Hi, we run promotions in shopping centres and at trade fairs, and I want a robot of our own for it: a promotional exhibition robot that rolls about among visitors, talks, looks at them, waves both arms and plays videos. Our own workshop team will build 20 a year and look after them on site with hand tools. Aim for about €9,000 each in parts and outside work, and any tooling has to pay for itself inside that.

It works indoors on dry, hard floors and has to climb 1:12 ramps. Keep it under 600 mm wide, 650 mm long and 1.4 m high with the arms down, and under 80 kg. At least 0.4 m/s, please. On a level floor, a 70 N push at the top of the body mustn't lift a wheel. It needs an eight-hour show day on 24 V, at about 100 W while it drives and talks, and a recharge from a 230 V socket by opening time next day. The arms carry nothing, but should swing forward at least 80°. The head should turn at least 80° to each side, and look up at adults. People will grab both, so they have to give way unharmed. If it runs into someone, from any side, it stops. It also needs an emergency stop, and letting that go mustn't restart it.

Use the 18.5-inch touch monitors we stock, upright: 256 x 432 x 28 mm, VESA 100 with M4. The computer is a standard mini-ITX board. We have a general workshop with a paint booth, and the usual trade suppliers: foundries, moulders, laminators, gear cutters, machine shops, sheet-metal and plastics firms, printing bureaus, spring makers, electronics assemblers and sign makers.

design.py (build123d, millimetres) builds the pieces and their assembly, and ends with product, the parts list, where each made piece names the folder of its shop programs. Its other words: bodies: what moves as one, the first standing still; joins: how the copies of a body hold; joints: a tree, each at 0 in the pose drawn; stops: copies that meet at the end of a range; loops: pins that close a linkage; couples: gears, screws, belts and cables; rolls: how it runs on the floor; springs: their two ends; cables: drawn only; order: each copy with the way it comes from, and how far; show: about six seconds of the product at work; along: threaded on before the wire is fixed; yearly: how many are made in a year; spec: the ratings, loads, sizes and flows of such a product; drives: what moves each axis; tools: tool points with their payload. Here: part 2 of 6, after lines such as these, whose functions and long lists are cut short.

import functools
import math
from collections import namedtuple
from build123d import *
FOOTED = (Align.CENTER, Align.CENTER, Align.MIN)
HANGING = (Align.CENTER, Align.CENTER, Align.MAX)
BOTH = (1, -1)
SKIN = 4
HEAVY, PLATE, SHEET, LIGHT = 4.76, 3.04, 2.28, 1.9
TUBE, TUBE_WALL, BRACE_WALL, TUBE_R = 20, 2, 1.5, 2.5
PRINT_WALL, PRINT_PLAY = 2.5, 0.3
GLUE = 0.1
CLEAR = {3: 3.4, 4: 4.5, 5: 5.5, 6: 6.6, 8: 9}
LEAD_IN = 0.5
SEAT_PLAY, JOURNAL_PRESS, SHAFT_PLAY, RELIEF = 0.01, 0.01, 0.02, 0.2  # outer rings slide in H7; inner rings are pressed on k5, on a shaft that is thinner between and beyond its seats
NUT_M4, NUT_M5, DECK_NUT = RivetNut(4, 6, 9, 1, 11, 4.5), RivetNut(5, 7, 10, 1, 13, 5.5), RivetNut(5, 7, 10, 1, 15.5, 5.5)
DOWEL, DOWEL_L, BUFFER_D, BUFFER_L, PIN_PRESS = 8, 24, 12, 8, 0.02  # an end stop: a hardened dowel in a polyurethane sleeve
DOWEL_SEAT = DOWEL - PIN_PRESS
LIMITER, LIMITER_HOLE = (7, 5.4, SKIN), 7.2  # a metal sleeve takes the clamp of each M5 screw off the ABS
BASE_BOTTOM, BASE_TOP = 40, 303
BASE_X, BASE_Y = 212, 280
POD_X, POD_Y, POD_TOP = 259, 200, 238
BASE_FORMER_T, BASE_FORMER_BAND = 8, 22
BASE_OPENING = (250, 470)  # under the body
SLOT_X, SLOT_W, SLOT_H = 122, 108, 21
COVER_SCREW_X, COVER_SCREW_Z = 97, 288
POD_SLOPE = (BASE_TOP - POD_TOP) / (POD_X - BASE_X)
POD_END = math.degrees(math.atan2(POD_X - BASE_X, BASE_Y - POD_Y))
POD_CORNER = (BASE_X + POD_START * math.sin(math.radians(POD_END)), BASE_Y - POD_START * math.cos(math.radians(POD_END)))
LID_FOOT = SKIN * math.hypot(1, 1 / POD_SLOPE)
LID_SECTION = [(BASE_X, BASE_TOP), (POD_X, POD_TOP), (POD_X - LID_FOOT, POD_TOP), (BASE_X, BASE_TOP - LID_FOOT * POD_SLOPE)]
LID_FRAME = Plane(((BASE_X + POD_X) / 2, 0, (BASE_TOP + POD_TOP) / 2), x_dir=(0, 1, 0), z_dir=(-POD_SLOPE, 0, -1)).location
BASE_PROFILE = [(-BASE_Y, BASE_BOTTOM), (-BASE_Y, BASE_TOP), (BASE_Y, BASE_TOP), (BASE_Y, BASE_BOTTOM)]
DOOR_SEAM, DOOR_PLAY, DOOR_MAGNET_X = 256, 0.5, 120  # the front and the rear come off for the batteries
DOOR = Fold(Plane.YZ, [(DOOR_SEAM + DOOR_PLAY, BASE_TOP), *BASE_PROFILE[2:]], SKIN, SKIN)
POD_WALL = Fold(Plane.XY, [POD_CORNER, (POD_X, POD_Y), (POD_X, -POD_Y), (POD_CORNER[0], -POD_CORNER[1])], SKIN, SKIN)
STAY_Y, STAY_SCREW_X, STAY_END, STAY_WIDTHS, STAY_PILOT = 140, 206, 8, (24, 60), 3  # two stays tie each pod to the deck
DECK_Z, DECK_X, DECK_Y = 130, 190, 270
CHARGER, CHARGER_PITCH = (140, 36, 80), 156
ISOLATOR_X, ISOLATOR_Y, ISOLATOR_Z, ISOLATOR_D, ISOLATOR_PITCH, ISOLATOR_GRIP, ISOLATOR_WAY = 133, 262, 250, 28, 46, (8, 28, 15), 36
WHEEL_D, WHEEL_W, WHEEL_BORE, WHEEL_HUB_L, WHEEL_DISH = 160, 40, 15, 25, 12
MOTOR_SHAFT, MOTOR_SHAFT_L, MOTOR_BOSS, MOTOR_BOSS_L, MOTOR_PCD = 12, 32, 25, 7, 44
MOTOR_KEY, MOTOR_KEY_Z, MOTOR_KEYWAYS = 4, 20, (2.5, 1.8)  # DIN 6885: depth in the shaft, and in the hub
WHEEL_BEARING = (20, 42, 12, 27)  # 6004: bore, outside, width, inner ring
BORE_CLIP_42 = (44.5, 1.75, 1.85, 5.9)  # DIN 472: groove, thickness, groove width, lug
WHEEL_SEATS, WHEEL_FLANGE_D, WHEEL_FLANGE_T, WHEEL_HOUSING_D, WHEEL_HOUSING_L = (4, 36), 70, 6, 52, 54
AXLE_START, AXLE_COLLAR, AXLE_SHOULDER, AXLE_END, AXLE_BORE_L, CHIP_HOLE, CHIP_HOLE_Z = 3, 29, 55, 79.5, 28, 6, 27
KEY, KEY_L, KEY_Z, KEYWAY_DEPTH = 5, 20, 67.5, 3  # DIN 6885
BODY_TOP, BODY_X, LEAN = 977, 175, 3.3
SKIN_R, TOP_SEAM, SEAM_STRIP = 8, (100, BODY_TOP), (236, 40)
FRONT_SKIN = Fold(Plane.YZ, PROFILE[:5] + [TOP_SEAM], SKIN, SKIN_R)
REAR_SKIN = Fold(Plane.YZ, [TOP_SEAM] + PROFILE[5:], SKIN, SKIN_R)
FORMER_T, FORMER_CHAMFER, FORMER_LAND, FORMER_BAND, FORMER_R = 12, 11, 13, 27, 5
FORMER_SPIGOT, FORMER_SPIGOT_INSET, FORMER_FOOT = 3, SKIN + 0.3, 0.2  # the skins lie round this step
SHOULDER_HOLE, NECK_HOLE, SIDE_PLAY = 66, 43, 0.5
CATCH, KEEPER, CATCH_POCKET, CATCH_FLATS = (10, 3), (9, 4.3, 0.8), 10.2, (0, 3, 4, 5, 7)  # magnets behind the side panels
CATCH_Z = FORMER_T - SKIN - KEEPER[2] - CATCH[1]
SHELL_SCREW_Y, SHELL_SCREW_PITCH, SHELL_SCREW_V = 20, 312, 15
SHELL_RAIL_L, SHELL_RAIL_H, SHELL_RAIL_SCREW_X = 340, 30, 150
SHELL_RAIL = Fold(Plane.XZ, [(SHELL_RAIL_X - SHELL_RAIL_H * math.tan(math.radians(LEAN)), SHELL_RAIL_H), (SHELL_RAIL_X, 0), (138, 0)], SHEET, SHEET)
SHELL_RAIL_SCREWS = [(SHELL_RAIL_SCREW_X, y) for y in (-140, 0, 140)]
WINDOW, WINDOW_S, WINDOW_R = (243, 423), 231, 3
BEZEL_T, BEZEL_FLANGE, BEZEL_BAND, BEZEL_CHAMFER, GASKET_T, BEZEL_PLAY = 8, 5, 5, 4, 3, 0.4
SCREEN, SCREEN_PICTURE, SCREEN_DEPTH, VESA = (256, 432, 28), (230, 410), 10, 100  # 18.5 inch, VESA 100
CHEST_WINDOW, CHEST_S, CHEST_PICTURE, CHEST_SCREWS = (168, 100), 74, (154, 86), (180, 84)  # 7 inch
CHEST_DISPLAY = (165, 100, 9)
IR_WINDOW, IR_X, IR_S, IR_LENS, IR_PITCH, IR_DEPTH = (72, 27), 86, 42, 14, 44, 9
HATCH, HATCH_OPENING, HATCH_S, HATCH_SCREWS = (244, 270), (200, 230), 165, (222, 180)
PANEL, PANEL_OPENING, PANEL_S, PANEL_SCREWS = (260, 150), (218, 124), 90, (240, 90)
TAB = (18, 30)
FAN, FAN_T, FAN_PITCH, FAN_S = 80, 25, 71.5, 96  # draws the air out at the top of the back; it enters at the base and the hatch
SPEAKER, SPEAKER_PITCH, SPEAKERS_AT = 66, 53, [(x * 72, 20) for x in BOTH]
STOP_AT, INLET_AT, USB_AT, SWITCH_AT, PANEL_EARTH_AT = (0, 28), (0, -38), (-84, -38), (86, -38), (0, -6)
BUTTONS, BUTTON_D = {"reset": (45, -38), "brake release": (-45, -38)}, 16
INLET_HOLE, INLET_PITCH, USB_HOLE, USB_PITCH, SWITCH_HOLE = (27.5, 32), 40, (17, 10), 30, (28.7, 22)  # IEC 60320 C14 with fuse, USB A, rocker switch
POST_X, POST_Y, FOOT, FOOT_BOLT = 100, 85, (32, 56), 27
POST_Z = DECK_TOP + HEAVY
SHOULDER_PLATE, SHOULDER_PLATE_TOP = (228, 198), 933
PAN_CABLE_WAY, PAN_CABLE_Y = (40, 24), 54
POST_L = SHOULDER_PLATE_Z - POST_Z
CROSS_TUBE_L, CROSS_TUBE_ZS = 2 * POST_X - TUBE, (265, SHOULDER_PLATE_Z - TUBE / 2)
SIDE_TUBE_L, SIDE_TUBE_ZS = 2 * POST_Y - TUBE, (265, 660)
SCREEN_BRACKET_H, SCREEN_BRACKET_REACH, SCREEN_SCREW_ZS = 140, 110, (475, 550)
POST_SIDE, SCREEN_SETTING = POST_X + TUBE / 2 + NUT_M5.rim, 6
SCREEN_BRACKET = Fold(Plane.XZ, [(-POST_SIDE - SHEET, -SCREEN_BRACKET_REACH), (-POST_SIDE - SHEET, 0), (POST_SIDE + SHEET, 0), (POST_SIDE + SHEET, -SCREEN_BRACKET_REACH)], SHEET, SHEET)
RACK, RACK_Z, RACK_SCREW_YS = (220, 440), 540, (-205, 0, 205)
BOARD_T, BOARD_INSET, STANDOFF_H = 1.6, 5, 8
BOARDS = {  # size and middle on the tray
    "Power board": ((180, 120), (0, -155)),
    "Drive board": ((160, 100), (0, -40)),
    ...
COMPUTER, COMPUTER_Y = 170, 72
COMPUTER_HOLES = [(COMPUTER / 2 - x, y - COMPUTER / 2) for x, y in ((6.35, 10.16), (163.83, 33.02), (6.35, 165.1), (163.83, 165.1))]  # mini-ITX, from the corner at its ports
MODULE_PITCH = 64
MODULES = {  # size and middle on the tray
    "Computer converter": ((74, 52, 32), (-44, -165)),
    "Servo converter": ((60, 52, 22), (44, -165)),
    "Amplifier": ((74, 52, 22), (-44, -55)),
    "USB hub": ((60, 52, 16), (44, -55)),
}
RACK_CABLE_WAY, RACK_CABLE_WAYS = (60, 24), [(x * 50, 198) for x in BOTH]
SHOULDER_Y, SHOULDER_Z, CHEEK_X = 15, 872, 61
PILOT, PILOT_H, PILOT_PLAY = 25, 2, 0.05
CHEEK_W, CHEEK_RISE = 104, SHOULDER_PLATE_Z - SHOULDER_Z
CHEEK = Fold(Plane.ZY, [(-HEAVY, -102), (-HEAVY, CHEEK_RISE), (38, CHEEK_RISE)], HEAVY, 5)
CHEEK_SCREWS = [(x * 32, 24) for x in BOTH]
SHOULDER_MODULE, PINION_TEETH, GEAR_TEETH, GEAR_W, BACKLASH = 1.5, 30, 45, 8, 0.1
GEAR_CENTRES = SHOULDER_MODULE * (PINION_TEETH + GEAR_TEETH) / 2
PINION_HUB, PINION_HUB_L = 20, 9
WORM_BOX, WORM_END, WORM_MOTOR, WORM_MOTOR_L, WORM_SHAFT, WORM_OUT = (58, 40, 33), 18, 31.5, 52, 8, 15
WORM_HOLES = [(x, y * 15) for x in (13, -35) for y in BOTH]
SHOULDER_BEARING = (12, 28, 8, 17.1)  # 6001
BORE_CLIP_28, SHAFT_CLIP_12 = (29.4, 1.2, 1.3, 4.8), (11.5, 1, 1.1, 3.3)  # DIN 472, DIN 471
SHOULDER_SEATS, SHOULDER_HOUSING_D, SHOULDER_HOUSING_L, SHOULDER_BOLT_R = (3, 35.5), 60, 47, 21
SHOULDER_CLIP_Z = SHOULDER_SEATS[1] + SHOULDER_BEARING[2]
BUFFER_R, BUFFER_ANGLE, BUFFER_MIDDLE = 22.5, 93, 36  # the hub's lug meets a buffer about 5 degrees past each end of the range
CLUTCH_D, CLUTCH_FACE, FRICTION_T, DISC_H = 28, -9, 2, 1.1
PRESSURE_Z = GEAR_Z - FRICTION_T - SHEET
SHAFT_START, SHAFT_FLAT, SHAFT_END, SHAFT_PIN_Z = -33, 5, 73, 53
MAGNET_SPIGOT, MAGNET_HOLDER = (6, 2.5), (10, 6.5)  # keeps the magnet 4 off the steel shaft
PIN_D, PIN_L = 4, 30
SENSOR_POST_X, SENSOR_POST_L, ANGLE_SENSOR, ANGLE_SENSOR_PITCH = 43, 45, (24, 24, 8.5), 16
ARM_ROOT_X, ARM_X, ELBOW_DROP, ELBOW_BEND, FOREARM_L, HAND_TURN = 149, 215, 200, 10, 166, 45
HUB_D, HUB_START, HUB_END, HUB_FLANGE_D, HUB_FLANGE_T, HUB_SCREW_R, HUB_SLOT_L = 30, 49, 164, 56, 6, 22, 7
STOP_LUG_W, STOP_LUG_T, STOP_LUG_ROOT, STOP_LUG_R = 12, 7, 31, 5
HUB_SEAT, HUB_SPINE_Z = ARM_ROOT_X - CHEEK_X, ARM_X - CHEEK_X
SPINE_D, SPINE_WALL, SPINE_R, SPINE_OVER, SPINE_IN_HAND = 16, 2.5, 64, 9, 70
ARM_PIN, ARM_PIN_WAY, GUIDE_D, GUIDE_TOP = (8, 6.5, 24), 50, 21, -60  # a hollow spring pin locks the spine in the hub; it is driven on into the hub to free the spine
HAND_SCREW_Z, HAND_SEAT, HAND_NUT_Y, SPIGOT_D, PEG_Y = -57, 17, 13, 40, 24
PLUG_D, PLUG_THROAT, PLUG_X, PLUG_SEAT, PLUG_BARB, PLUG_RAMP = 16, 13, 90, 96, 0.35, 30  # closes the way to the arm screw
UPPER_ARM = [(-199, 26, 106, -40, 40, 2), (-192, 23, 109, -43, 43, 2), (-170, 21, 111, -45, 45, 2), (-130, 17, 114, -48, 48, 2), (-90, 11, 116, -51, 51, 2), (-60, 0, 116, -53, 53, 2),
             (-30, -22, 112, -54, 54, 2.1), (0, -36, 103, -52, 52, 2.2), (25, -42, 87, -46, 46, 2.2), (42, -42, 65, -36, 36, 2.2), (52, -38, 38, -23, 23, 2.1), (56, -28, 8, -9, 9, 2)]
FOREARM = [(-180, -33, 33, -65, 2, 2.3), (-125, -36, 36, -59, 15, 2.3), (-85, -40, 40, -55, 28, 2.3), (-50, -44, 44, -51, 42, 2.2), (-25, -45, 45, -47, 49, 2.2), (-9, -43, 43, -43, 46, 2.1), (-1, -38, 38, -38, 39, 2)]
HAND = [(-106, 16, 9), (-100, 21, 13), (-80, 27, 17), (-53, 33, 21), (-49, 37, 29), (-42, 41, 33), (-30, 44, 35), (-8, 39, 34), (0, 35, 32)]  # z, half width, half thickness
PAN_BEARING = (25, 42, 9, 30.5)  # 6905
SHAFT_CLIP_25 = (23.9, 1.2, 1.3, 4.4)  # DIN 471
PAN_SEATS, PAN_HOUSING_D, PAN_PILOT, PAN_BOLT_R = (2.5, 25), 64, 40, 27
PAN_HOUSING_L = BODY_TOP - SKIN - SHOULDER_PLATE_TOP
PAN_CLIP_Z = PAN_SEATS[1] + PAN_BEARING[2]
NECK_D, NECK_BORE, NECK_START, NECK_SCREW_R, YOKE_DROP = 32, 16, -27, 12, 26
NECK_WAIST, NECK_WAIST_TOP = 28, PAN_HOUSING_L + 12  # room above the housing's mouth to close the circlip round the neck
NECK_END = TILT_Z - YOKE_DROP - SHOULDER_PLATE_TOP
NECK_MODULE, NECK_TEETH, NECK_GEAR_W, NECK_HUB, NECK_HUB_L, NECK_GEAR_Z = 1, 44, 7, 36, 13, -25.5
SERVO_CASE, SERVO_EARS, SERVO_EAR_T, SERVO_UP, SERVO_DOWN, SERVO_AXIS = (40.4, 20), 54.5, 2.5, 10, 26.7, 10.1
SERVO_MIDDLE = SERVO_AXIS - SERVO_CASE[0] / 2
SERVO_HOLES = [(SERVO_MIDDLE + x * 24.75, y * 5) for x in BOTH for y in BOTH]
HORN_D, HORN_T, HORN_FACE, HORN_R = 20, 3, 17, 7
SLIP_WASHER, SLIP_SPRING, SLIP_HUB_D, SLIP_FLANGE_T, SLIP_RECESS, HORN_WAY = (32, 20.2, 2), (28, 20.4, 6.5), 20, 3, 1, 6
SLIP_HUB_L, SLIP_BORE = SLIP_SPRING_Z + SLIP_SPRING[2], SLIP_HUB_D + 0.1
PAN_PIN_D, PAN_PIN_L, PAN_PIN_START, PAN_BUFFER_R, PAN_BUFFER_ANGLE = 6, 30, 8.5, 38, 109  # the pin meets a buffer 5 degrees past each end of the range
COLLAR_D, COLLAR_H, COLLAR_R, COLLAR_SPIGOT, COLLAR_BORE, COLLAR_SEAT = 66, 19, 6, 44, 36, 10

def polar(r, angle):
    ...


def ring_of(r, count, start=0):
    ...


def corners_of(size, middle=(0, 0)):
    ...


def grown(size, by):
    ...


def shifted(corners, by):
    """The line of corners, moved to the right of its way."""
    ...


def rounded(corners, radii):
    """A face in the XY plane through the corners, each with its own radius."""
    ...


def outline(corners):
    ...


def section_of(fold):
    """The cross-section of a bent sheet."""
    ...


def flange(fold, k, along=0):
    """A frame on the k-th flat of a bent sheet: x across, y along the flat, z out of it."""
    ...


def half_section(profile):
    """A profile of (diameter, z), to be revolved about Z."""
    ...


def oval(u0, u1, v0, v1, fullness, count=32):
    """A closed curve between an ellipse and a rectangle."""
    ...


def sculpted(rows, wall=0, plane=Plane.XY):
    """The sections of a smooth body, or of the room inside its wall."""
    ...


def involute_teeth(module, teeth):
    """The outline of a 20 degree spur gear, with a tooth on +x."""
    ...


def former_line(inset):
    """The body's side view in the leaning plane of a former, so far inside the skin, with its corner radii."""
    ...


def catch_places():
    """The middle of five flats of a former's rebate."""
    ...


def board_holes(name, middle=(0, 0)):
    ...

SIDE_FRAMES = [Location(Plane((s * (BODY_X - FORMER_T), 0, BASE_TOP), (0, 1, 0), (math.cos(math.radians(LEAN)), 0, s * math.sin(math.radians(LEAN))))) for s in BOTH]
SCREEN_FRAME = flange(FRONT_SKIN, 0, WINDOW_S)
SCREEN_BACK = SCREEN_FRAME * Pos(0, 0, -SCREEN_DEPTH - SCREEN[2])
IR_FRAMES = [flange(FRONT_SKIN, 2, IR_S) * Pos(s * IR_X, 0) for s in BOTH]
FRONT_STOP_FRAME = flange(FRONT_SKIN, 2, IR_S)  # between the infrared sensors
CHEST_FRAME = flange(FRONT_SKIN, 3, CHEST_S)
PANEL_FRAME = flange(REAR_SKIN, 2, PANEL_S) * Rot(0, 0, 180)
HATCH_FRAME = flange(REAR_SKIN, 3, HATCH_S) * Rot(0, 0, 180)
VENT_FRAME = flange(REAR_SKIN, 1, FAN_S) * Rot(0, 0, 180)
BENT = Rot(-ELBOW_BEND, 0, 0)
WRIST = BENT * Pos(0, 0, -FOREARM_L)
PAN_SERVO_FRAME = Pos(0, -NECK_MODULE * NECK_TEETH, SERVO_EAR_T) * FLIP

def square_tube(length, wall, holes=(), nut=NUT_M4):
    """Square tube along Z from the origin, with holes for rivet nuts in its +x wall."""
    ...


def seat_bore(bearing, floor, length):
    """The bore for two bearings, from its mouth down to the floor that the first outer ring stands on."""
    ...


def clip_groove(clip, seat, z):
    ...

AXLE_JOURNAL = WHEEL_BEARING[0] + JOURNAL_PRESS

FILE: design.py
AXLE_COLLAR_ZS = (WHEEL_SEATS[0] + WHEEL_BEARING[2], WHEEL_SEATS[1])
AXLE_NEAR = [(WHEEL_BEARING[0] - 1, AXLE_START), (AXLE_JOURNAL, AXLE_START + LEAD_IN), (AXLE_JOURNAL, AXLE_COLLAR_ZS[0]), (AXLE_COLLAR - 4, AXLE_COLLAR_ZS[0]), (AXLE_COLLAR, AXLE_COLLAR_ZS[0] + 1)]
AXLE_FAR = [(WHEEL_BORE - 2, AXLE_END), (WHEEL_BORE - 0.03, AXLE_END - 1), (WHEEL_BORE - 0.03, AXLE_SHOULDER), (WHEEL_BEARING[0] - 1, AXLE_SHOULDER), (AXLE_JOURNAL, AXLE_SHOULDER - LEAD_IN),
            (AXLE_JOURNAL, AXLE_COLLAR_ZS[1]), (AXLE_COLLAR - 4, AXLE_COLLAR_ZS[1]), (AXLE_COLLAR, AXLE_COLLAR_ZS[1] - 1)]
AXLE_BORE = [(MOTOR_SHAFT + 1, AXLE_START), (MOTOR_SHAFT + 0.06, AXLE_START + LEAD_IN), (MOTOR_SHAFT + 0.06, AXLE_START + AXLE_BORE_L)]  # the keyed shaft floats in it
AXLE_THREAD_L, AXLE_KEYWAY_TOP = 18, MOTOR_SHAFT / 2 + MOTOR_KEYWAYS[1]


def make_wheel_axle():
    with BuildPart() as axle:
        revolve(half_section([(0, AXLE_START + AXLE_BORE_L), *AXLE_BORE[::-1], *AXLE_NEAR, *AXLE_FAR[::-1], (0, AXLE_END)]), Axis.Z)
        with Locations((0, 0, AXLE_END)):
            Hole(6 / 2, AXLE_THREAD_L)
        with Locations(Location((AXLE_COLLAR / 2, 0, CHIP_HOLE_Z), (0, 90, 0))):  # the motor's keyway runs out into this hole
            Hole(CHIP_HOLE / 2, AXLE_COLLAR / 2)
        Box(AXLE_KEYWAY_TOP, MOTOR_KEY, CHIP_HOLE_Z, align=(Align.MIN, Align.CENTER, Align.MIN), mode=Mode.SUBTRACT)
        with BuildSketch(Plane.ZX.offset(WHEEL_BORE / 2 - KEYWAY_DEPTH)):
            with Locations((KEY_Z, 0)):
                SlotOverall(KEY_L, KEY)
        extrude(amount=KEY, mode=Mode.SUBTRACT)
    return axle.part


# ---------------------------------------------------------------- base cover

def make_base_cover():
    with BuildPart() as cover:
        with BuildSketch(Plane.XY.offset(BASE_TOP)):
            Rectangle(2 * (BASE_X - BASE_FORMER_T), 2 * DOOR_SEAM)
            RectangleRounded(*BASE_OPENING, 12, mode=Mode.SUBTRACT)
            with Locations([(s * x, SHELL_SCREW_Y + y) for s in BOTH for x, y in SHELL_RAIL_SCREWS]):
                Circle(LIMITER_HOLE / 2, mode=Mode.SUBTRACT)
        extrude(amount=-SKIN)
    return cover.part


def make_front_door():
    """Comes off after two screws; two magnets hold it to the battery's gate."""
    with BuildPart() as door:
        extrude(section_of(DOOR), BASE_X - BASE_FORMER_T - DOOR_PLAY, both=True)
        with BuildSketch(Plane.XZ):
            with Locations([(s * SLOT_X, BASE_BOTTOM) for s in BOTH]):
                RectangleRounded(SLOT_W, 2 * SLOT_H, 3)
            with Locations([(s * COVER_SCREW_X, COVER_SCREW_Z) for s in BOTH]):
                Circle(LIMITER_HOLE / 2)
        extrude(amount=-BASE_Y, mode=Mode.SUBTRACT)
    return door.part


def make_rear_door():
    with BuildPart() as door:
        add(make_front_door())
        with Locations(Location((ISOLATOR_X, BASE_Y, ISOLATOR_Z), (-90, 0, 0))):  # the isolator's key stands out through it
            Hole(ISOLATOR_WAY / 2, SKIN)
    return door.part


def make_base_former():
    """Holds the cover to its shape, and carries the wheel pod."""
    with BuildPart() as former:
        inside = shifted(BASE_PROFILE, BASE_FORMER_BAND)
        extrude(rounded(BASE_PROFILE + inside[::-1], [0, 2 * SKIN, 2 * SKIN, 0, 0, 12, 12, 0]), BASE_FORMER_T, dir=(0, 0, 1))
    return former.part


def pod_wall_blank():
    """The wall as it is bent, with square ends."""
    rise = POD_SLOPE * math.sin(math.radians(POD_END))
    high = POD_TOP + (POD_X - LID_FOOT - POD_CORNER[0]) * POD_SLOPE
    run, length = (high - POD_TOP) / rise, math.dist(*POD_WALL.corners[:2])
    with BuildPart() as wall:
        extrude(Pos(0, 0, BASE_BOTTOM) * section_of(POD_WALL), POD_TOP - BASE_BOTTOM, dir=(0, 0, 1))
        for frame, way in ((flange(POD_WALL, 0), 1), (flange(POD_WALL, 2, length), -1)):  # the ends rise under the lid
            extrude(frame * outline([(POD_TOP, 0), (high, 0), (POD_TOP, way * run)]), SKIN, dir=-Plane(frame).z_dir)
    return wall.part


def make_pod_wall():
    """Each end is cemented to the former by a bevel 7 wide."""
    with BuildPart() as wall:
        add(pod_wall_blank())
        split(bisect_by=Plane.YZ.offset(BASE_X))
    return wall.part


def make_pod_lid():
    """Lies flat on its outer face."""
    with BuildPart() as lid:
        extrude(LID_FRAME.inverse() * (Plane.XZ * outline(LID_SECTION)), BASE_Y, both=True)
        extrude(LID_FRAME.inverse() * outline([(BASE_X, -BASE_Y), (POD_X, -POD_Y), (POD_X, POD_Y), (BASE_X, BASE_Y)]), BASE_TOP, both=True, mode=Mode.INTERSECT)
    return lid.part


def make_pod_stay():
    """Lies on the deck, and is cemented to the pod's wall; the origin is its screw."""
    (near, far), reach = STAY_WIDTHS, POD_X - SKIN - STAY_SCREW_X
    with BuildPart() as stay:
        extrude(rounded([(-STAY_END, near / 2), (-STAY_END, -near / 2), (reach, -far / 2), (reach, far / 2)], [4, 4, 0, 0]), BASE_FORMER_T, dir=(0, 0, 1))
        Hole(STAY_PILOT / 2)
    return stay.part


SHELL_SCREWS = [(s * SHELL_SCREW_PITCH / 2, SHELL_SCREW_V) for s in BOTH]


def make_shell_rail():
    with BuildPart() as rail:
        extrude(section_of(SHELL_RAIL), SHELL_RAIL_L / 2, both=True)
        with Locations(SHELL_RAIL_SCREWS):
            Hole(CLEAR[5] / 2)
        with Locations([Pos(0, 0, -BASE_TOP) * SIDE_FRAMES[0] * Pos(u, v, FORMER_T) for u, v in SHELL_SCREWS]):
            Hole(NUT_M5.hole / 2, 2 * SKIN)
    return rail.part


# ---------------------------------------------------------------- body frame

FRONT_POST_HOLES = [z - POST_Z for z in SCREEN_SCREW_ZS]
REAR_POST_HOLES = [RACK_Z + y - POST_Z for y in RACK_SCREW_YS]
CHARGER_TUBE_HOLES = [(CROSS_TUBE_L + s * CHARGER_PITCH) / 2 for s in BOTH]


def make_front_post():
    return square_tube(POST_L, TUBE_WALL, FRONT_POST_HOLES, NUT_M5)


def make_rear_post():
    return square_tube(POST_L, TUBE_WALL, REAR_POST_HOLES)


def make_cross_tube():
    return square_tube(CROSS_TUBE_L, BRACE_WALL)


def make_charger_tube():
    return square_tube(CROSS_TUBE_L, BRACE_WALL, CHARGER_TUBE_HOLES)


def make_side_tube():
    return square_tube(SIDE_TUBE_L, BRACE_WALL)


def make_post_foot():
    with BuildPart() as foot:
        with BuildSketch():
            with Locations((0, (FOOT[1] - FOOT[0]) / 2)):
                RectangleRounded(*FOOT, 4)
            with Locations((0, FOOT_BOLT)):
                Circle(CLEAR[8] / 2, mode=Mode.SUBTRACT)
            Circle(3, mode=Mode.SUBTRACT)  # vents the post
        extrude(amount=HEAVY)
    return foot.part


PAN_BUFFERS = [polar(PAN_BUFFER_R, 90 + s * PAN_BUFFER_ANGLE) for s in BOTH]


def make_shoulder_plate():
    servo_y = PAN_SERVO_FRAME.position.Y
    with BuildPart() as plate:
        with BuildSketch():
            RectangleRounded(*SHOULDER_PLATE, 4)
            Circle(PAN_PILOT / 2 + 0.1, mode=Mode.SUBTRACT)
            with Locations(ring_of(PAN_BOLT_R, 4, 45)):
                Circle(CLEAR[4] / 2, mode=Mode.SUBTRACT)
            with Locations((SERVO_MIDDLE, servo_y)):
                Rectangle(*grown(SERVO_CASE, 0.4), mode=Mode.SUBTRACT)
            with Locations([(x, servo_y + y) for x, y in SERVO_HOLES]):
                Circle(4 / 2, mode=Mode.SUBTRACT)
            with Locations(PAN_BUFFERS):
                Circle(DOWEL_SEAT / 2, mode=Mode.SUBTRACT)
            with Locations([(s * (CHEEK_X + z), SHOULDER_Y + y) for s in BOTH for y, z in CHEEK_SCREWS]):
                Circle(CLEAR[5] / 2, mode=Mode.SUBTRACT)
            with Locations((0, PAN_CABLE_Y)):
                SlotOverall(*PAN_CABLE_WAY, mode=Mode.SUBTRACT)
        extrude(amount=HEAVY)
    return plate.part


def make_screen_bracket():
    with BuildPart() as bracket:
        extrude(section_of(SCREEN_BRACKET), SCREEN_BRACKET_H / 2, both=True)
        with GridLocations(VESA, VESA, 2, 2):
            Hole(CLEAR[4] / 2, SHEET)
        Hole(38, SHEET)
        spots = [Plane(SCREEN_BACK).to_local_coords(Vector(0, -POST_Y, z)) for z in SCREEN_SCREW_ZS]
        with BuildSketch(Plane.YZ):  # the slots set the screen against its gasket
            with Locations([(p.Y, p.Z) for p in spots]):
                SlotCenterToCenter(SCREEN_SETTING, CLEAR[5], rotation=90)
        extrude(amount=2 * POST_X, both=True, mode=Mode.SUBTRACT)
    return bracket.part


BOARD_POSTS = [p for name, (_, middle) in BOARDS.items() for p in board_holes(name, middle)]
COMPUTER_POSTS = [(x, COMPUTER_Y - y) for x, y in COMPUTER_HOLES]
MODULE_SCREWS = [(x, y + s * MODULE_PITCH / 2) for _, (x, y) in MODULES.values() for s in BOTH]
RACK_SCREWS = [(s * POST_X, y) for s in BOTH for y in RACK_SCREW_YS]


def make_electronics_tray():
    with BuildPart() as tray:
        with BuildSketch():
            RectangleRounded(*RACK, 5)
            with Locations(RACK_SCREWS):
                Circle(CLEAR[4] / 2, mode=Mode.SUBTRACT)
            with Locations(BOARD_POSTS + COMPUTER_POSTS + MODULE_SCREWS):
                Circle(3 / 2, mode=Mode.SUBTRACT)
            with Locations(RACK_CABLE_WAYS):
                SlotOverall(*RACK_CABLE_WAY, mode=Mode.SUBTRACT)
        extrude(amount=PLATE)
    return tray.part


# ---------------------------------------------------------------- body shell

def taper():
    """The body's front view between its two formers."""
    foot = BODY_X - FORMER_T - GLUE
    top = foot - (BODY_TOP + SKIN - BASE_TOP) * math.tan(math.radians(LEAN))
    return Plane.XZ * outline([(-foot, BASE_TOP), (foot, BASE_TOP), (top, BODY_TOP + SKIN), (-top, BODY_TOP + SKIN)])


def make_front_skin():
    with BuildPart() as skin:
        extrude(section_of(FRONT_SKIN), BODY_X, both=True)
        extrude(taper(), BASE_Y, both=True, mode=Mode.INTERSECT)
        for frame, size in ((SCREEN_FRAME, WINDOW), (CHEST_FRAME, CHEST_WINDOW), *((f, IR_WINDOW) for f in IR_FRAMES)):
            with BuildSketch(frame):
                RectangleRounded(*size, WINDOW_R)
            extrude(amount=SKIN + 0.1, both=True, mode=Mode.SUBTRACT)
        with Locations((0, 0, BODY_TOP)):
            Hole(NECK_HOLE / 2, SKIN + 1)
            with Locations(ring_of(PAN_BOLT_R, 4)):
                Hole(CLEAR[4] / 2, SKIN + 1)
        with Locations(FRONT_STOP_FRAME):
            Hole(22.3 / 2, SKIN + 1)
    return skin.part


def make_rear_skin():
    with BuildPart() as skin:
        extrude(section_of(REAR_SKIN), BODY_X, both=True)
        extrude(taper(), BASE_Y, both=True, mode=Mode.INTERSECT)
        for frame, size, screws in ((PANEL_FRAME, PANEL_OPENING, PANEL_SCREWS), (HATCH_FRAME, HATCH_OPENING, HATCH_SCREWS)):
            with BuildSketch(frame):
                RectangleRounded(*size, 6)
                with GridLocations(*screws, 2, 2):
                    Circle(CLEAR[4] / 2)
            extrude(amount=SKIN + 0.1, both=True, mode=Mode.SUBTRACT)
        with BuildSketch(VENT_FRAME):  # the fan's outlet
            for y, length in grille(FAN - 6, 8):
                with Locations((0, y)):
                    SlotOverall(length, 4)
            with GridLocations(FAN_PITCH, FAN_PITCH, 2, 2):
                Circle(CLEAR[4] / 2)
        extrude(amount=SKIN + 0.1, both=True, mode=Mode.SUBTRACT)
    return skin.part


def make_seam_strip():
    """Cemented under the seam of the two skins"""
    with BuildPart() as strip:
        with BuildSketch():
            RectangleRounded(*SEAM_STRIP, 3)
        extrude(amount=SKIN)
    return strip.part


def make_left_former():
    """The chamfered edge of the body: both skins are cemented round the step on its back, and the side panel lies in its rebate."""
    edge, rim = rounded(*former_line(0)), rounded(*former_line(FORMER_CHAMFER))
    with BuildPart() as former:
        extrude(edge, FORMER_T - FORMER_CHAMFER, dir=(0, 0, 1))
        loft([Pos(0, 0, FORMER_T - FORMER_CHAMFER) * edge, Pos(0, 0, FORMER_T) * rim], ruled=True)
        extrude(Pos(0, 0, FORMER_T - SKIN) * rounded(*former_line(FORMER_LAND)), SKIN, dir=(0, 0, 1), mode=Mode.SUBTRACT)
        extrude(rounded(*former_line(FORMER_SPIGOT_INSET)), FORMER_SPIGOT, dir=(0, 0, -1))
        extrude(rounded(*former_line(FORMER_BAND)), FORMER_T, both=True, mode=Mode.SUBTRACT)
        with Locations((0, 0, FORMER_T)), Locations(catch_places()):
            Hole(CATCH_POCKET / 2, FORMER_T - CATCH_Z)
    return former.part


def make_right_former():
    with BuildPart() as former:
        add(make_left_former())
        mirror(about=Plane.XY, mode=Mode.REPLACE)
    return former.part


def make_side_panel():
    """Comes off for service after its arm and two screws."""
    shoulder = (SHOULDER_Z - BASE_TOP - (FORMER_T - SKIN / 2) * math.sin(math.radians(LEAN))) / math.cos(math.radians(LEAN))
    with BuildPart() as panel:
        extrude(rounded(*former_line(FORMER_LAND + SIDE_PLAY)), SKIN, dir=(0, 0, 1))
        with Locations((SHOULDER_Y, shoulder)):
            Hole(SHOULDER_HOLE / 2)
        with Locations((SHELL_SCREW_Y, 0)), Locations(SHELL_SCREWS):
            Hole(LIMITER_HOLE / 2)
    return panel.part


BEZEL_OPENING, BEZEL_R = grown(WINDOW, -BEZEL_BAND), 3.5


def make_screen_bezel():
    with BuildPart() as bezel:
        with BuildSketch():
            RectangleRounded(*grown(WINDOW, -BEZEL_PLAY), WINDOW_R)
        extrude(amount=-SKIN)
        with BuildSketch(Plane.XY.offset(-SKIN)):
            RectangleRounded(*grown(WINDOW, BEZEL_FLANGE), WINDOW_R)
        extrude(amount=SKIN - BEZEL_T)
        with BuildSketch():
            RectangleRounded(*BEZEL_OPENING, BEZEL_R)
        extrude(amount=-BEZEL_T, mode=Mode.SUBTRACT)
        chamfer(bezel.faces().sort_by(Axis.Z)[-1].inner_wires()[0].edges(), BEZEL_CHAMFER)
    return bezel.part


def make_screen_gasket():
    with BuildPart() as gasket:
        with BuildSketch():
            RectangleRounded(*grown(WINDOW, BEZEL_FLANGE - 1), WINDOW_R)
            RectangleRounded(*grown(BEZEL_OPENING, 2), WINDOW_R, mode=Mode.SUBTRACT)
        extrude(amount=GASKET_T)
    return gasket.part


def funnel(window, throat, depth):
    """The two sections of a window's bevelled reveal."""
    mouth = grown(window, -2)
    return [rounded(corners_of(size)[:2] + corners_of(size)[:1:-1], [1.5] * 4).moved(Pos(0, 0, z)) for size, z in ((mouth, 0), (throat, -depth))]


CHEST_DEPTH = 7
CHEST_BOSS = CHEST_DEPTH + CHEST_DISPLAY[2] - BOARD_T


def make_chest_bezel():
    with BuildPart() as bezel:
        with BuildSketch():
            RectangleRounded(*grown(CHEST_WINDOW, -BEZEL_PLAY), WINDOW_R)
        extrude(amount=-SKIN)
        with BuildSketch(Plane.XY.offset(-SKIN)):
            RectangleRounded(CHEST_SCREWS[0] + 10, CHEST_WINDOW[1] + 14, WINDOW_R)
        extrude(amount=SKIN - CHEST_BOSS)
        with BuildSketch(Plane.XY.offset(-CHEST_DEPTH)):  # the display's pocket
            RectangleRounded(*grown(CHEST_DISPLAY, 1), 1)
        extrude(amount=-CHEST_BOSS, mode=Mode.SUBTRACT)
        loft(funnel(CHEST_WINDOW, CHEST_PICTURE, CHEST_DEPTH), mode=Mode.SUBTRACT)
        with Locations((0, 0, -CHEST_BOSS)), GridLocations(*CHEST_SCREWS, 2, 2):
            Hole(2.3 / 2, 9)
    return bezel.part


IR_BOSS = IR_DEPTH + 8


def make_sensor_bezel():
    with BuildPart() as bezel:
        with BuildSketch():
            RectangleRounded(*grown(IR_WINDOW, -BEZEL_PLAY), WINDOW_R)
        extrude(amount=-IR_DEPTH)
        with BuildSketch(Plane.XY.offset(-SKIN)):
            RectangleRounded(*grown(IR_WINDOW, 4), WINDOW_R)
        extrude(amount=-2)
        loft(funnel(IR_WINDOW, (IR_WINDOW[0] - 22, IR_LENS + 3), IR_DEPTH - 3), mode=Mode.SUBTRACT)
        Hole(IR_LENS / 2 + 0.3)
        with Locations((0, 0, -IR_BOSS)), GridLocations(IR_PITCH, 0, 2, 1):
            Cylinder(4, IR_BOSS - IR_DEPTH, align=FOOTED)
            Hole(2.3 / 2, 9)
    return bezel.part


def make_shell_tab():
    """Bonded behind the rear skin; takes a screw of the panel or the hatch."""
    with BuildPart() as tab:
        with BuildSketch():
            RectangleRounded(*TAB, 2)
            Circle(4 / 2, mode=Mode.SUBTRACT)
        extrude(amount=HEAVY)
    return tab.part


def grille(diameter, pitch=7):
    """Middles and lengths of the slots that fill a round opening."""
    rows = int(diameter / 2 / pitch - 0.3)
    return [(k * pitch, 2 * round(math.sqrt((diameter / 2) ** 2 - (k * pitch) ** 2))) for k in range(-rows, rows + 1)]


def make_rear_panel():
    with BuildPart() as panel:
        with BuildSketch():
            RectangleRounded(*PANEL, 6)
            with GridLocations(*PANEL_SCREWS, 2, 2):
                Circle(CLEAR[4] / 2, mode=Mode.SUBTRACT)
            with Locations(SPEAKERS_AT):
                for y, length in grille(SPEAKER - 10):
                    with Locations((0, y)):
                        SlotOverall(length, 3.5, mode=Mode.SUBTRACT)
                with GridLocations(SPEAKER_PITCH, SPEAKER_PITCH, 2, 2):
                    Circle(CLEAR[3] / 2, mode=Mode.SUBTRACT)
            with Locations(STOP_AT):
                Circle(22.3 / 2, mode=Mode.SUBTRACT)
            for at, hole, pitch in ((INLET_AT, INLET_HOLE, INLET_PITCH), (USB_AT, USB_HOLE, USB_PITCH)):
                with Locations(at):
                    RectangleRounded(*hole, 1, mode=Mode.SUBTRACT)
                    with GridLocations(pitch, 0, 2, 1):
                        Circle(CLEAR[3] / 2, mode=Mode.SUBTRACT)
            with Locations(SWITCH_AT):
                Rectangle(*SWITCH_HOLE, mode=Mode.SUBTRACT)
            with Locations(*BUTTONS.values()):
                Circle(BUTTON_D / 2 + 0.1, mode=Mode.SUBTRACT)
            with Locations(PANEL_EARTH_AT):
                Circle(CLEAR[4] / 2, mode=Mode.SUBTRACT)
        extrude(amount=LIGHT)
    return panel.part


def make_speaker_baffle():
    """Gives the cone its room, and shuts the way from its front to its back."""
    with BuildPart() as baffle:
        with BuildSketch():
            RectangleRounded(SPEAKER, SPEAKER, 7)
            Circle(SPEAKER / 2 - 3.5, mode=Mode.SUBTRACT)
            with GridLocations(SPEAKER_PITCH, SPEAKER_PITCH, 2, 2):
                Circle(CLEAR[3] / 2, mode=Mode.SUBTRACT)
        extrude(amount=SKIN)
    return baffle.part


def make_hatch():
    with BuildPart() as hatch:
        with BuildSketch():
            RectangleRounded(*HATCH, 10)
            with GridLocations(*HATCH_SCREWS, 2, 2):
                Circle(CLEAR[4] / 2, mode=Mode.SUBTRACT)
            with Locations((0, -HATCH[1] / 5)), GridLocations(80, 10, 2, 9):  # air inlet
                SlotOverall(64, 4, mode=Mode.SUBTRACT)
        extrude(amount=SKIN)
    return hatch.part


# ---------------------------------------------------------------- shoulder

SHOULDER_BOLTS = ring_of(SHOULDER_BOLT_R, 5, -90)
WORM_SCREWS = [(y, x - GEAR_CENTRES) for x, y in WORM_HOLES]

def make_shoulder_cheek():
    with BuildPart() as cheek:
        extrude(section_of(CHEEK), CHEEK_W / 2, both=True)
        with BuildSketch():  # it narrows beside the motor
            Polygon((-CHEEK_W / 2, DECK_Z), (-CHEEK_W / 2, -20), (-26, -102), (26, -102), (CHEEK_W / 2, -20), (CHEEK_W / 2, DECK_Z), align=None)
        extrude(amount=CHEEK_W, both=True, mode=Mode.INTERSECT)
        Hole(PILOT / 2, HEAVY)
        with Locations(SHOULDER_BOLTS + WORM_SCREWS):
            Hole(CLEAR[4] / 2, HEAVY)
        with Locations((0, -GEAR_CENTRES)):
            Hole(PINION_HUB / 2 + 1, HEAVY)
        with GridLocations(2 * SENSOR_POST_X, 0, 2, 1):
            Hole(4 / 2, HEAVY)
        with Locations([Location((x, CHEEK_RISE, z), (-90, 0, 0)) for x, z in CHEEK_SCREWS]):
            Hole(CLEAR[5] / 2, HEAVY)
    return cheek.part


SHOULDER_HOUSING_NEAR = [(PILOT - PILOT_PLAY - 2 * LEAD_IN, -PILOT_H), (PILOT - PILOT_PLAY, LEAD_IN - PILOT_H), (PILOT - PILOT_PLAY, 0), (SHOULDER_HOUSING_D - 1, 0), (SHOULDER_HOUSING_D, LEAD_IN)]
SHOULDER_HOUSING_FAR = [(SHOULDER_HOUSING_D - 1, SHOULDER_HOUSING_L), (SHOULDER_HOUSING_D, SHOULDER_HOUSING_L - LEAD_IN)]
SHOULDER_HOUSING_BORE = [*seat_bore(SHOULDER_BEARING, SHOULDER_SEATS[0], SHOULDER_HOUSING_L), (23, SHOULDER_SEATS[0]), (23, 2), (18, 2), (18, -PILOT_H)]
SHOULDER_HOUSING_BOLTS = ring_of(SHOULDER_BOLT_R, 5, BUFFER_MIDDLE - 90)
BUFFERS = [polar(BUFFER_R, s * BUFFER_ANGLE - 90) for s in BOTH]
M4_DEPTH, M3_DEPTH, DOWEL_DEPTH = 11, 9, DOWEL_L - BUFFER_L + 1.5


def make_shoulder_housing():
    with BuildPart() as housing:
        revolve(half_section(SHOULDER_HOUSING_NEAR + SHOULDER_HOUSING_FAR[::-1] + SHOULDER_HOUSING_BORE), Axis.Z)
        revolve(clip_groove(BORE_CLIP_28, SHOULDER_BEARING[1] - 2, SHOULDER_CLIP_Z), Axis.Z, mode=Mode.SUBTRACT)
        with Locations(SHOULDER_HOUSING_BOLTS):
            Hole(4 / 2, M4_DEPTH)
        with Locations([(x, y, SHOULDER_HOUSING_L) for x, y in BUFFERS]):
            Hole(DOWEL_SEAT / 2, DOWEL_DEPTH)
    return housing.part


def spacer_sizes(bearing, seats):
    """Outside, bore and length of the sleeve between two inner rings."""
    return bearing[0] + 4, bearing[0] + 0.2, seats[1] - seats[0] - bearing[2]


def relief_of(bearing, seats):
    """Diameter and ends of the thinner length of shaft between two bearing seats."""
    return bearing[0] - RELIEF, (seats[0] + bearing[2] + LEAD_IN, seats[1] - LEAD_IN)


def relief(bearing, seats):
    d, (start, end) = relief_of(bearing, seats)
    return half_section([(d, start), (d + 2, start), (d + 2, end), (d, end)])


def sleeve(outside, bore, length):
    with BuildPart() as ring:
        Cylinder(outside / 2, length, align=FOOTED)
        Hole(bore / 2)
    return ring.part


def make_shoulder_spacer():
    return sleeve(*spacer_sizes(SHOULDER_BEARING, SHOULDER_SEATS))


SHAFT_D = SHOULDER_BEARING[0]
SHAFT_JOURNAL, SHAFT_TIP, PIN_SEAT = SHAFT_D + JOURNAL_PRESS, SHAFT_D - SHAFT_PLAY, PIN_D - PIN_PRESS
SHAFT_NEAR = [(SHAFT_D - 1.6, SHAFT_START), (SHAFT_D, SHAFT_START + 0.8), (SHAFT_D, CLUTCH_FACE), (CLUTCH_D, CLUTCH_FACE)]
SHAFT_FAR = [(SHAFT_D - 1, SHAFT_END), (SHAFT_TIP, SHAFT_END - LEAD_IN), (SHAFT_TIP, SHOULDER_CLIP_Z + 1), (SHAFT_JOURNAL, SHOULDER_CLIP_Z), (SHAFT_JOURNAL, SHOULDER_SEATS[0]),
             (16, SHOULDER_SEATS[0]), (16, CLUTCH_FACE + 3), (CLUTCH_D, CLUTCH_FACE + 3)]
SHAFT_FLAT_END, SHAFT_THREAD_L = PRESSURE_Z + SHEET + 0.5, 11.5


def make_shoulder_shaft():
    with BuildPart() as shaft:
        revolve(half_section([(0, SHAFT_START), *SHAFT_NEAR, *SHAFT_FAR[::-1], (0, SHAFT_END)]), Axis.Z)
        revolve(clip_groove(SHAFT_CLIP_12, SHAFT_D + 2, SHOULDER_CLIP_Z), Axis.Z, mode=Mode.SUBTRACT)
        revolve(relief(SHOULDER_BEARING, SHOULDER_SEATS), Axis.Z, mode=Mode.SUBTRACT)
        with Locations((0, 0, SHAFT_START)):
            Hole(MAGNET_SPIGOT[0] / 2 + 0.05, MAGNET_SPIGOT[1] + 0.5)
        with Locations((0, 0, SHAFT_END)):
            Hole(6 / 2, SHAFT_THREAD_L)
        with Locations(Location((0, 0, SHAFT_PIN_Z), (0, 90, 0))):  # level, where a push on the arm bends the shaft least
            Hole(PIN_SEAT / 2)
        with Locations((0, SHAFT_FLAT, SHAFT_FLAT_END)):  # the flat that turns the pressure washer
            Box(SHAFT_D, SHAFT_D, SHAFT_FLAT_END - SHAFT_START, align=(Align.CENTER, Align.MIN, Align.MAX), mode=Mode.SUBTRACT)
    return shaft.part


GEAR_BORE = SHAFT_D + 0.05


def make_shoulder_gear():
    with BuildPart() as gear:
        extrude(involute_teeth(SHOULDER_MODULE, GEAR_TEETH), GEAR_W, dir=(0, 0, 1))
        Hole(GEAR_BORE / 2)
    return gear.part


PINION_SCREW_Z = GEAR_W + 3.2


def make_shoulder_pinion():
    with BuildPart() as pinion:
        extrude(involute_teeth(SHOULDER_MODULE, PINION_TEETH), GEAR_W, dir=(0, 0, 1))
        Cylinder(PINION_HUB / 2, GEAR_W + PINION_HUB_L, align=FOOTED)
        Hole(WORM_SHAFT / 2)
        with Locations(Location((PINION_HUB / 2, 0, PINION_SCREW_Z), (0, 90, 0))):
            Hole(5 / 2, PINION_HUB / 2)
    return pinion.part


def make_pressure_washer():
    with BuildPart() as washer:
        with BuildSketch() as bore:
            Circle(SHAFT_D / 2 + 0.2)
            with Locations((0, SHAFT_FLAT + 0.2)):
                Rectangle(SHAFT_D, SHAFT_D, align=(Align.CENTER, Align.MIN), mode=Mode.SUBTRACT)
        Cylinder(CLUTCH_D / 2, SHEET, align=FOOTED)
        extrude(bore.sketch, SHEET, mode=Mode.SUBTRACT)
    return washer.part


def make_sensor_strip():
    with BuildPart() as strip:
        with BuildSketch():
            RectangleRounded(2 * SENSOR_POST_X + 14, ANGLE_SENSOR[1], 4)
            with GridLocations(2 * SENSOR_POST_X, 0, 2, 1):
                Circle(CLEAR[4] / 2, mode=Mode.SUBTRACT)
            with GridLocations(ANGLE_SENSOR_PITCH, 0, 2, 1):
                Circle(CLEAR[3] / 2, mode=Mode.SUBTRACT)
        extrude(amount=LIGHT)
    return strip.part


# ---------------------------------------------------------------- arm

HUB_WAIST = (HUB_START + STOP_LUG_T, HUB_SEAT - HUB_FLANGE_T)
HUB_NEAR = [(HUB_D, HUB_START), (HUB_D, HUB_WAIST[1]), (HUB_FLANGE_D, HUB_WAIST[1])]
HUB_FAR = [(HUB_D - 2, HUB_END), (HUB_D, HUB_END - 1), (HUB_D, HUB_SEAT), (HUB_FLANGE_D, HUB_SEAT)]
HUB_BORE = [(SHAFT_D + 1, HUB_START), (SHAFT_TIP + 0.04, HUB_START + LEAD_IN), (SHAFT_TIP + 0.04, SHAFT_END), (CLEAR[6], SHAFT_END)]
HUB_SCREWS = ring_of(HUB_SCREW_R, 4, 45)
HUB_SLOT_W, SPINE_SEAT, SPINE_SEAT_MOUTH = PIN_D + 0.1, SPINE_D + 0.1, SPINE_D + 3


def stop_lug(by=0):
    """The outline of the hub's inner end, or a line so far outside it."""
    with BuildSketch() as lug:
        Rectangle(STOP_LUG_W + 2 * by, HUB_FLANGE_D, align=(Align.CENTER, Align.MAX))
        Circle(HUB_FLANGE_D / 2 + by, mode=Mode.INTERSECT)
        Circle(STOP_LUG_ROOT / 2 + by)
        if by < STOP_LUG_R:
            fillet([v for v in lug.vertices() if -STOP_LUG_ROOT / 2 < v.Y < -1], STOP_LUG_R - by)
    return lug.face()


def make_arm_hub():
    end = Pos(0, 0, HUB_START) * stop_lug()
    with BuildPart() as hub:
        revolve(half_section([(0, HUB_START), *HUB_NEAR, *HUB_FAR[::-1], (0, HUB_END)]), Axis.Z)
        extrude(end, STOP_LUG_T, dir=(0, 0, 1))
        revolve(half_section([(0, HUB_START), *HUB_BORE, (CLEAR[6], HUB_END), (0, HUB_END)]), Axis.Z, mode=Mode.SUBTRACT)
        with Locations((0, 0, HUB_START)):  # the slot that the shaft's pin drives
            Box(2 * HUB_D, HUB_SLOT_W, 2 * HUB_SLOT_L, mode=Mode.SUBTRACT)
        with Locations((0, 0, HUB_SEAT)), Locations(HUB_SCREWS):
            Hole(CLEAR[4] / 2, HUB_FLANGE_T)
        with Locations((0, 0, HUB_END)):
            Hole(ARM_PIN[0] / 2, ARM_PIN_WAY)
        with Locations(Location((0, -HUB_D / 2, HUB_SPINE_Z), (90, 0, 0))):  # the spine stops on this seat's floor
            CounterSinkHole(SPINE_SEAT / 2, SPINE_SEAT_MOUTH / 2, HUB_D / 2 + SPINE_OVER, 90)
    return hub.part


SPINE_UP, SPINE_DOWN = ELBOW_DROP + SPINE_OVER, FOREARM_L + SPINE_IN_HAND


def make_arm_spine():
    with BuildPart() as spine:
        with BuildLine() as path:
            FilletPolyline((0, 0, SPINE_UP), (0, 0, 0), (BENT * Pos(0, 0, -SPINE_DOWN)).position, radius=SPINE_R)
        with BuildSketch(Plane.XY.offset(SPINE_UP)):
            Circle(SPINE_D / 2)
            Circle(SPINE_D / 2 - SPINE_WALL, mode=Mode.SUBTRACT)
        sweep(path=path.line)
        with Locations(Location((0, 0, ELBOW_DROP), (0, 90, 0))):
            Hole(ARM_PIN[0] / 2, SPINE_D)
        with Locations([WRIST * Pos(0, 0, HAND_SCREW_Z) * Rot(0, 0, s * HAND_TURN) * Rot(90, 0, 0) for s in BOTH]):  # for a left or a right hand
            Hole(CLEAR[4] / 2, SPINE_D)
    return spine.part


@functools.cache
def upper_arm_form(wall=0):
    with BuildPart() as form:
        loft(sculpted(UPPER_ARM, wall))
        split(bisect_by=Plane.YZ.offset(1.6 * wall))
        if wall:
            split(bisect_by=Plane.XY.offset(UPPER_ARM[0][0] + 2 * wall))
    return form.part


def make_upper_arm():
    """x runs outward from the root, which covers the hole in the side panel."""
    with BuildPart() as arm:
        add(upper_arm_form(PRINT_WALL))
        with Locations(Plane.YZ), Locations(HUB_SCREWS):
            Cylinder(4.5, 14, align=FOOTED, mode=Mode.SUBTRACT)
        with Locations(Plane.YZ.offset(PLUG_X)):
            Cylinder(PLUG_D / 2 + 2, 30, align=FOOTED, mode=Mode.SUBTRACT)
        with Locations((ARM_X - ARM_ROOT_X, 0, -ELBOW_DROP)):  # a tube guides the spine to the hub
            Cylinder(GUIDE_D / 2, ELBOW_DROP + GUIDE_TOP, align=FOOTED, mode=Mode.SUBTRACT)
        room = arm.part
        add(upper_arm_form(), mode=Mode.REPLACE)
        add(room, mode=Mode.SUBTRACT)
        with Locations(Plane.YZ):
            Hole(HUB_D / 2 + PRINT_PLAY, 6)
            Hole(PLUG_THROAT / 2, 120)
            with Locations((0, 0, PLUG_SEAT)):
                Cylinder(PLUG_D / 2, 30, align=FOOTED, mode=Mode.SUBTRACT)
            with Locations(HUB_SCREWS):
                Hole(3.1 / 2, 12)
        with Locations((ARM_X - ARM_ROOT_X, 0, -ELBOW_DROP)):
            Hole(SPINE_D / 2 + 0.5, ELBOW_DROP + GUIDE_TOP + 1)
            with GridLocations(0, 2 * PEG_Y, 1, 2):
                Hole(3.9, 10)
    return arm.part


def make_shoulder_plug():
    """Four barbed fingers snap through the throat in the upper arm; their backs are ramps, so a blade under the notch's lip lifts it out."""
    head, stem, barb, tip = PLUG_D - 2 * PRINT_PLAY, PLUG_THROAT - 2 * PRINT_PLAY, PLUG_THROAT + 2 * PLUG_BARB, PLUG_X - 4
    ramp = lambda d: (d, PLUG_X - 0.05 + (PLUG_THROAT - d) / 2 / math.tan(math.radians(PLUG_RAMP)))
    profile = [(0, PLUG_SEAT), (stem - 2.4, PLUG_SEAT), (stem - 2.4, tip), (stem, tip), (barb, PLUG_X - 1.2), ramp(barb), ramp(stem), (stem, PLUG_SEAT), (head, PLUG_SEAT),
               (head, PLUG_SEAT + 20), (0, PLUG_SEAT + 20)]
    with BuildPart() as plug:
        revolve(outline([(x, d / 2) for d, x in profile]), Axis.X)
        with Locations(Plane.YZ.offset(PLUG_SEAT)), PolarLocations(0, 2, angular_range=180):
            Box(PLUG_D, 4, PLUG_SEAT - tip, align=HANGING, mode=Mode.SUBTRACT)
        with Locations((PLUG_SEAT + 3, 0, -head / 2)):  # the notch, and the pocket behind its lip
            for length, deep in ((20, 2), (3, 5)):
                Box(length, 5, deep, align=(Align.MIN, Align.CENTER, Align.MIN), mode=Mode.SUBTRACT)
        add(upper_arm_form(), mode=Mode.INTERSECT)
    return plug.part


@functools.cache
def forearm_form(wall=0):
    with BuildPart() as form:
        loft(sculpted(FOREARM, wall))
        split(bisect_by=Plane(WRIST).offset(1.6 * wall))
        if wall:
            split(bisect_by=Plane.XY.offset(FOREARM[-1][0] - 2 * wall), keep=Keep.BOTTOM)
    return form.part


def make_forearm():
    """The origin is the elbow; a peg keeps it from turning on the spine."""
    with BuildPart() as arm:
        add(forearm_form())
        add(forearm_form(PRINT_WALL), mode=Mode.SUBTRACT)
        with Locations((0, 0, FOREARM[-1][0] - 1)):  # the upper arm bears on this collar
            Cylinder(16, 3, align=FOOTED)
        with Locations(Pos(0, PEG_Y - 1, FOREARM[-1][0] - 2) * BENT):
            Cone(3.2, 2.8, 8, align=FOOTED)
        with Locations(WRIST):
            Cylinder(SPIGOT_D / 2, 6, align=HANGING)
            Hole(SPINE_D / 2 + PRINT_PLAY, 12)
            with Locations(ring_of(14, 2)):  # powder drains
                Hole(3, 12)
        with Locations(BENT):
            Hole(SPINE_D / 2 + 0.5, 12)
    return arm.part


def hand_sections(rows, wall=0):
    return [Face(Pos(0, 0, z) * oval(wall - a, a - wall, wall - b, b - wall, 3)) for z, a, b in rows]


def make_hand():
    with BuildPart() as hand:
        loft(hand_sections(HAND), ruled=True)
        loft(hand_sections([*HAND[5:-1], (-3, *HAND[-1][1:])], PRINT_WALL + 0.5), ruled=True, mode=Mode.SUBTRACT)
        Hole(SPIGOT_D / 2 + 0.5, 4)
        Hole(SPINE_D / 2 + PRINT_PLAY, SPINE_IN_HAND + 2)
        with Locations(Location((0, -HAND_SEAT, HAND_SCREW_Z), (90, 0, 0))):
            Hole(CLEAR[4] / 2, 3 * HAND_SEAT)
            Cylinder(4.5, 10, align=FOOTED, mode=Mode.SUBTRACT)
        with BuildSketch(Plane.XZ.offset(-HAND_NUT_Y)):  # pocket for the nut
            with Locations((0, HAND_SCREW_Z)):
                RegularPolygon(3.65, 6, major_radius=False)
        extrude(amount=-12, mode=Mode.SUBTRACT)
    return hand.part


# ---------------------------------------------------------------- neck

PAN_HOUSING_NEAR = [(PAN_PILOT - 1, -PILOT_H), (PAN_PILOT, LEAD_IN - PILOT_H), (PAN_PILOT, 0), (PAN_HOUSING_D - 1, 0), (PAN_HOUSING_D, LEAD_IN)]
PAN_HOUSING_FAR = [(PAN_HOUSING_D - 1, PAN_HOUSING_L), (PAN_HOUSING_D, PAN_HOUSING_L - LEAD_IN)]
PAN_HOUSING_BORE = [*seat_bore(PAN_BEARING, PAN_SEATS[0], PAN_HOUSING_L), (36, PAN_SEATS[0]), (36, -PILOT_H)]


def make_pan_housing():
    with BuildPart() as housing:
        revolve(half_section(PAN_HOUSING_NEAR + PAN_HOUSING_FAR[::-1] + PAN_HOUSING_BORE), Axis.Z)
        revolve(clip_groove(BORE_CLIP_42, PAN_BEARING[1] - 2, PAN_CLIP_Z), Axis.Z, mode=Mode.SUBTRACT)
        with Locations(ring_of(PAN_BOLT_R, 4, 45)):
            Hole(4 / 2, M4_DEPTH)
        with Locations((0, 0, PAN_HOUSING_L)), Locations(ring_of(PAN_BOLT_R, 4)):
            Hole(3 / 2, M3_DEPTH)
    return housing.part


def make_pan_spacer():
    return sleeve(*spacer_sizes(PAN_BEARING, PAN_SEATS))


NECK_JOURNAL, NECK_TIP = PAN_BEARING[0] + JOURNAL_PRESS, PAN_BEARING[0] - SHAFT_PLAY
NECK_CLIP_Z = PAN_SEATS[0] - SHAFT_CLIP_25[2]
NECK_NEAR = [(PAN_BEARING[0] - 1, NECK_START), (NECK_TIP, NECK_START + LEAD_IN), (NECK_TIP, NECK_CLIP_Z), (NECK_JOURNAL, PAN_SEATS[0]), (NECK_JOURNAL, PAN_CLIP_Z), (NECK_WAIST, PAN_CLIP_Z),
             (NECK_WAIST, NECK_WAIST_TOP), (NECK_D, NECK_WAIST_TOP + 2)]
NECK_FAR = [(NECK_D - 1, NECK_END), (NECK_D, NECK_END - LEAD_IN)]
NECK_SCREWS = ring_of(NECK_SCREW_R, 4, 45)
NECK_GEAR_SCREW_Z = NECK_GEAR_W + NECK_HUB_L - 5
PAN_PIN_Z, PAN_PIN_SEAT, PAN_PIN_WAY = NECK_GEAR_Z + NECK_GEAR_SCREW_Z, PAN_PIN_D - PIN_PRESS, PAN_PIN_D + 0.03


def make_neck_tube():
    with BuildPart() as neck:
        revolve(half_section([(NECK_BORE, NECK_START), *NECK_NEAR, *NECK_FAR[::-1], (NECK_BORE, NECK_END)]), Axis.Z)
        revolve(clip_groove(SHAFT_CLIP_25, NECK_D, NECK_CLIP_Z), Axis.Z, mode=Mode.SUBTRACT)
        revolve(relief(PAN_BEARING, PAN_SEATS), Axis.Z, mode=Mode.SUBTRACT)
        with Locations((0, 0, NECK_END)), Locations(NECK_SCREWS):
            Hole(3 / 2, M3_DEPTH)
        with Locations(Location((0, NECK_D / 2, PAN_PIN_Z), (-90, 0, 0))):  # the stop pin, which also keys the gear
            Hole(PAN_PIN_WAY / 2, NECK_D / 2)
    return neck.part


NECK_GEAR_BORE, NECK_GEAR_SCREW_ANGLES = NECK_TIP + 0.04, (-45, -135)


def make_neck_gear():
    with BuildPart() as gear:
        extrude(involute_teeth(NECK_MODULE, NECK_TEETH), NECK_GEAR_W, dir=(0, 0, 1))
        Cylinder(NECK_HUB / 2, NECK_GEAR_W + NECK_HUB_L, align=FOOTED)
        Hole(NECK_GEAR_BORE / 2)
        with Locations([Rot(0, 0, a) * Location((NECK_HUB / 2, 0, NECK_GEAR_SCREW_Z), (0, 90, 0)) for a in NECK_GEAR_SCREW_ANGLES]):
            Hole(4 / 2, NECK_HUB / 4)
        with Locations(Location((0, NECK_HUB / 2, NECK_GEAR_SCREW_Z), (-90, 0, 0))):  # the stop pin
            Hole(PAN_PIN_SEAT / 2, NECK_HUB / 4)
    return gear.part


def make_servo_gear():
    """The driven plate of the pan clutch."""
    with BuildPart() as gear:
        extrude(involute_teeth(NECK_MODULE, NECK_TEETH), HEAVY, dir=(0, 0, 1))
        Hole(SLIP_BORE / 2)
    return gear.part


HORN_SCREWS = ring_of(HORN_R, 4)
SLIP_HUB = [(SLIP_HUB_D - 2 * LEAD_IN, SLIP_HUB_L), (SLIP_HUB_D, SLIP_HUB_L - LEAD_IN), (SLIP_HUB_D, SLIP_FLANGE_T), (SLIP_WASHER[0], SLIP_FLANGE_T)]
SLIP_HUB_RECESS = [(HORN_D + 0.1, -SLIP_RECESS), (HORN_D + 0.1, 0)]


def make_slip_hub():
    """Centred on the rim of a servo's horn; the horn's own screw is reached through it."""
    with BuildPart() as hub:
        revolve(half_section([(HORN_WAY, SLIP_HUB_L), *SLIP_HUB, (SLIP_WASHER[0], -SLIP_RECESS), *SLIP_HUB_RECESS, (HORN_WAY, 0)]), Axis.Z)
        with Locations(HORN_SCREWS):
            Hole(CLEAR[3] / 2)
    return hub.part


def make_slip_cap():
    """Its screws draw the spring down until it seats on the hub."""
    with BuildPart() as cap:
        Cylinder(SLIP_SPRING[0] / 2, SHEET, align=FOOTED)
        with Locations((0, 0, SHEET)), Locations(HORN_SCREWS):
            CounterSinkHole(CLEAR[3] / 2, 2.24 * 3 / 2, SHEET, 90)
    return cap.part


COLLAR_PILOT, COLLAR_PILOT_L, COLLAR_SPIGOT_H, COLLAR_COUNTERBORE = PAN_BEARING[1] - 0.2, SKIN + 2, 5, 6


def make_neck_collar():
    """Clamps the shell's top to the pan housing, and carries the bellows."""
    corners = [(COLLAR_BORE, -COLLAR_PILOT_L), (COLLAR_PILOT, -COLLAR_PILOT_L), (COLLAR_PILOT, 0), (COLLAR_D, 0), (COLLAR_D, COLLAR_H), (COLLAR_SPIGOT, COLLAR_H),
               (COLLAR_SPIGOT, COLLAR_H + COLLAR_SPIGOT_H), (COLLAR_BORE, COLLAR_H + COLLAR_SPIGOT_H)]
    with BuildPart() as collar:
        revolve(Plane.XZ * rounded([(d / 2, z) for d, z in corners], [0, 0, 0, 0, COLLAR_R, 0, 0, 0]), Axis.Z)
        with Locations((0, 0, COLLAR_SEAT)), Locations(ring_of(PAN_BOLT_R, 4)):
            Hole(CLEAR[3] / 2, COLLAR_SEAT)
            Cylinder(COLLAR_COUNTERBORE / 2, COLLAR_H, align=FOOTED, mode=Mode.SUBTRACT)
    return collar.part
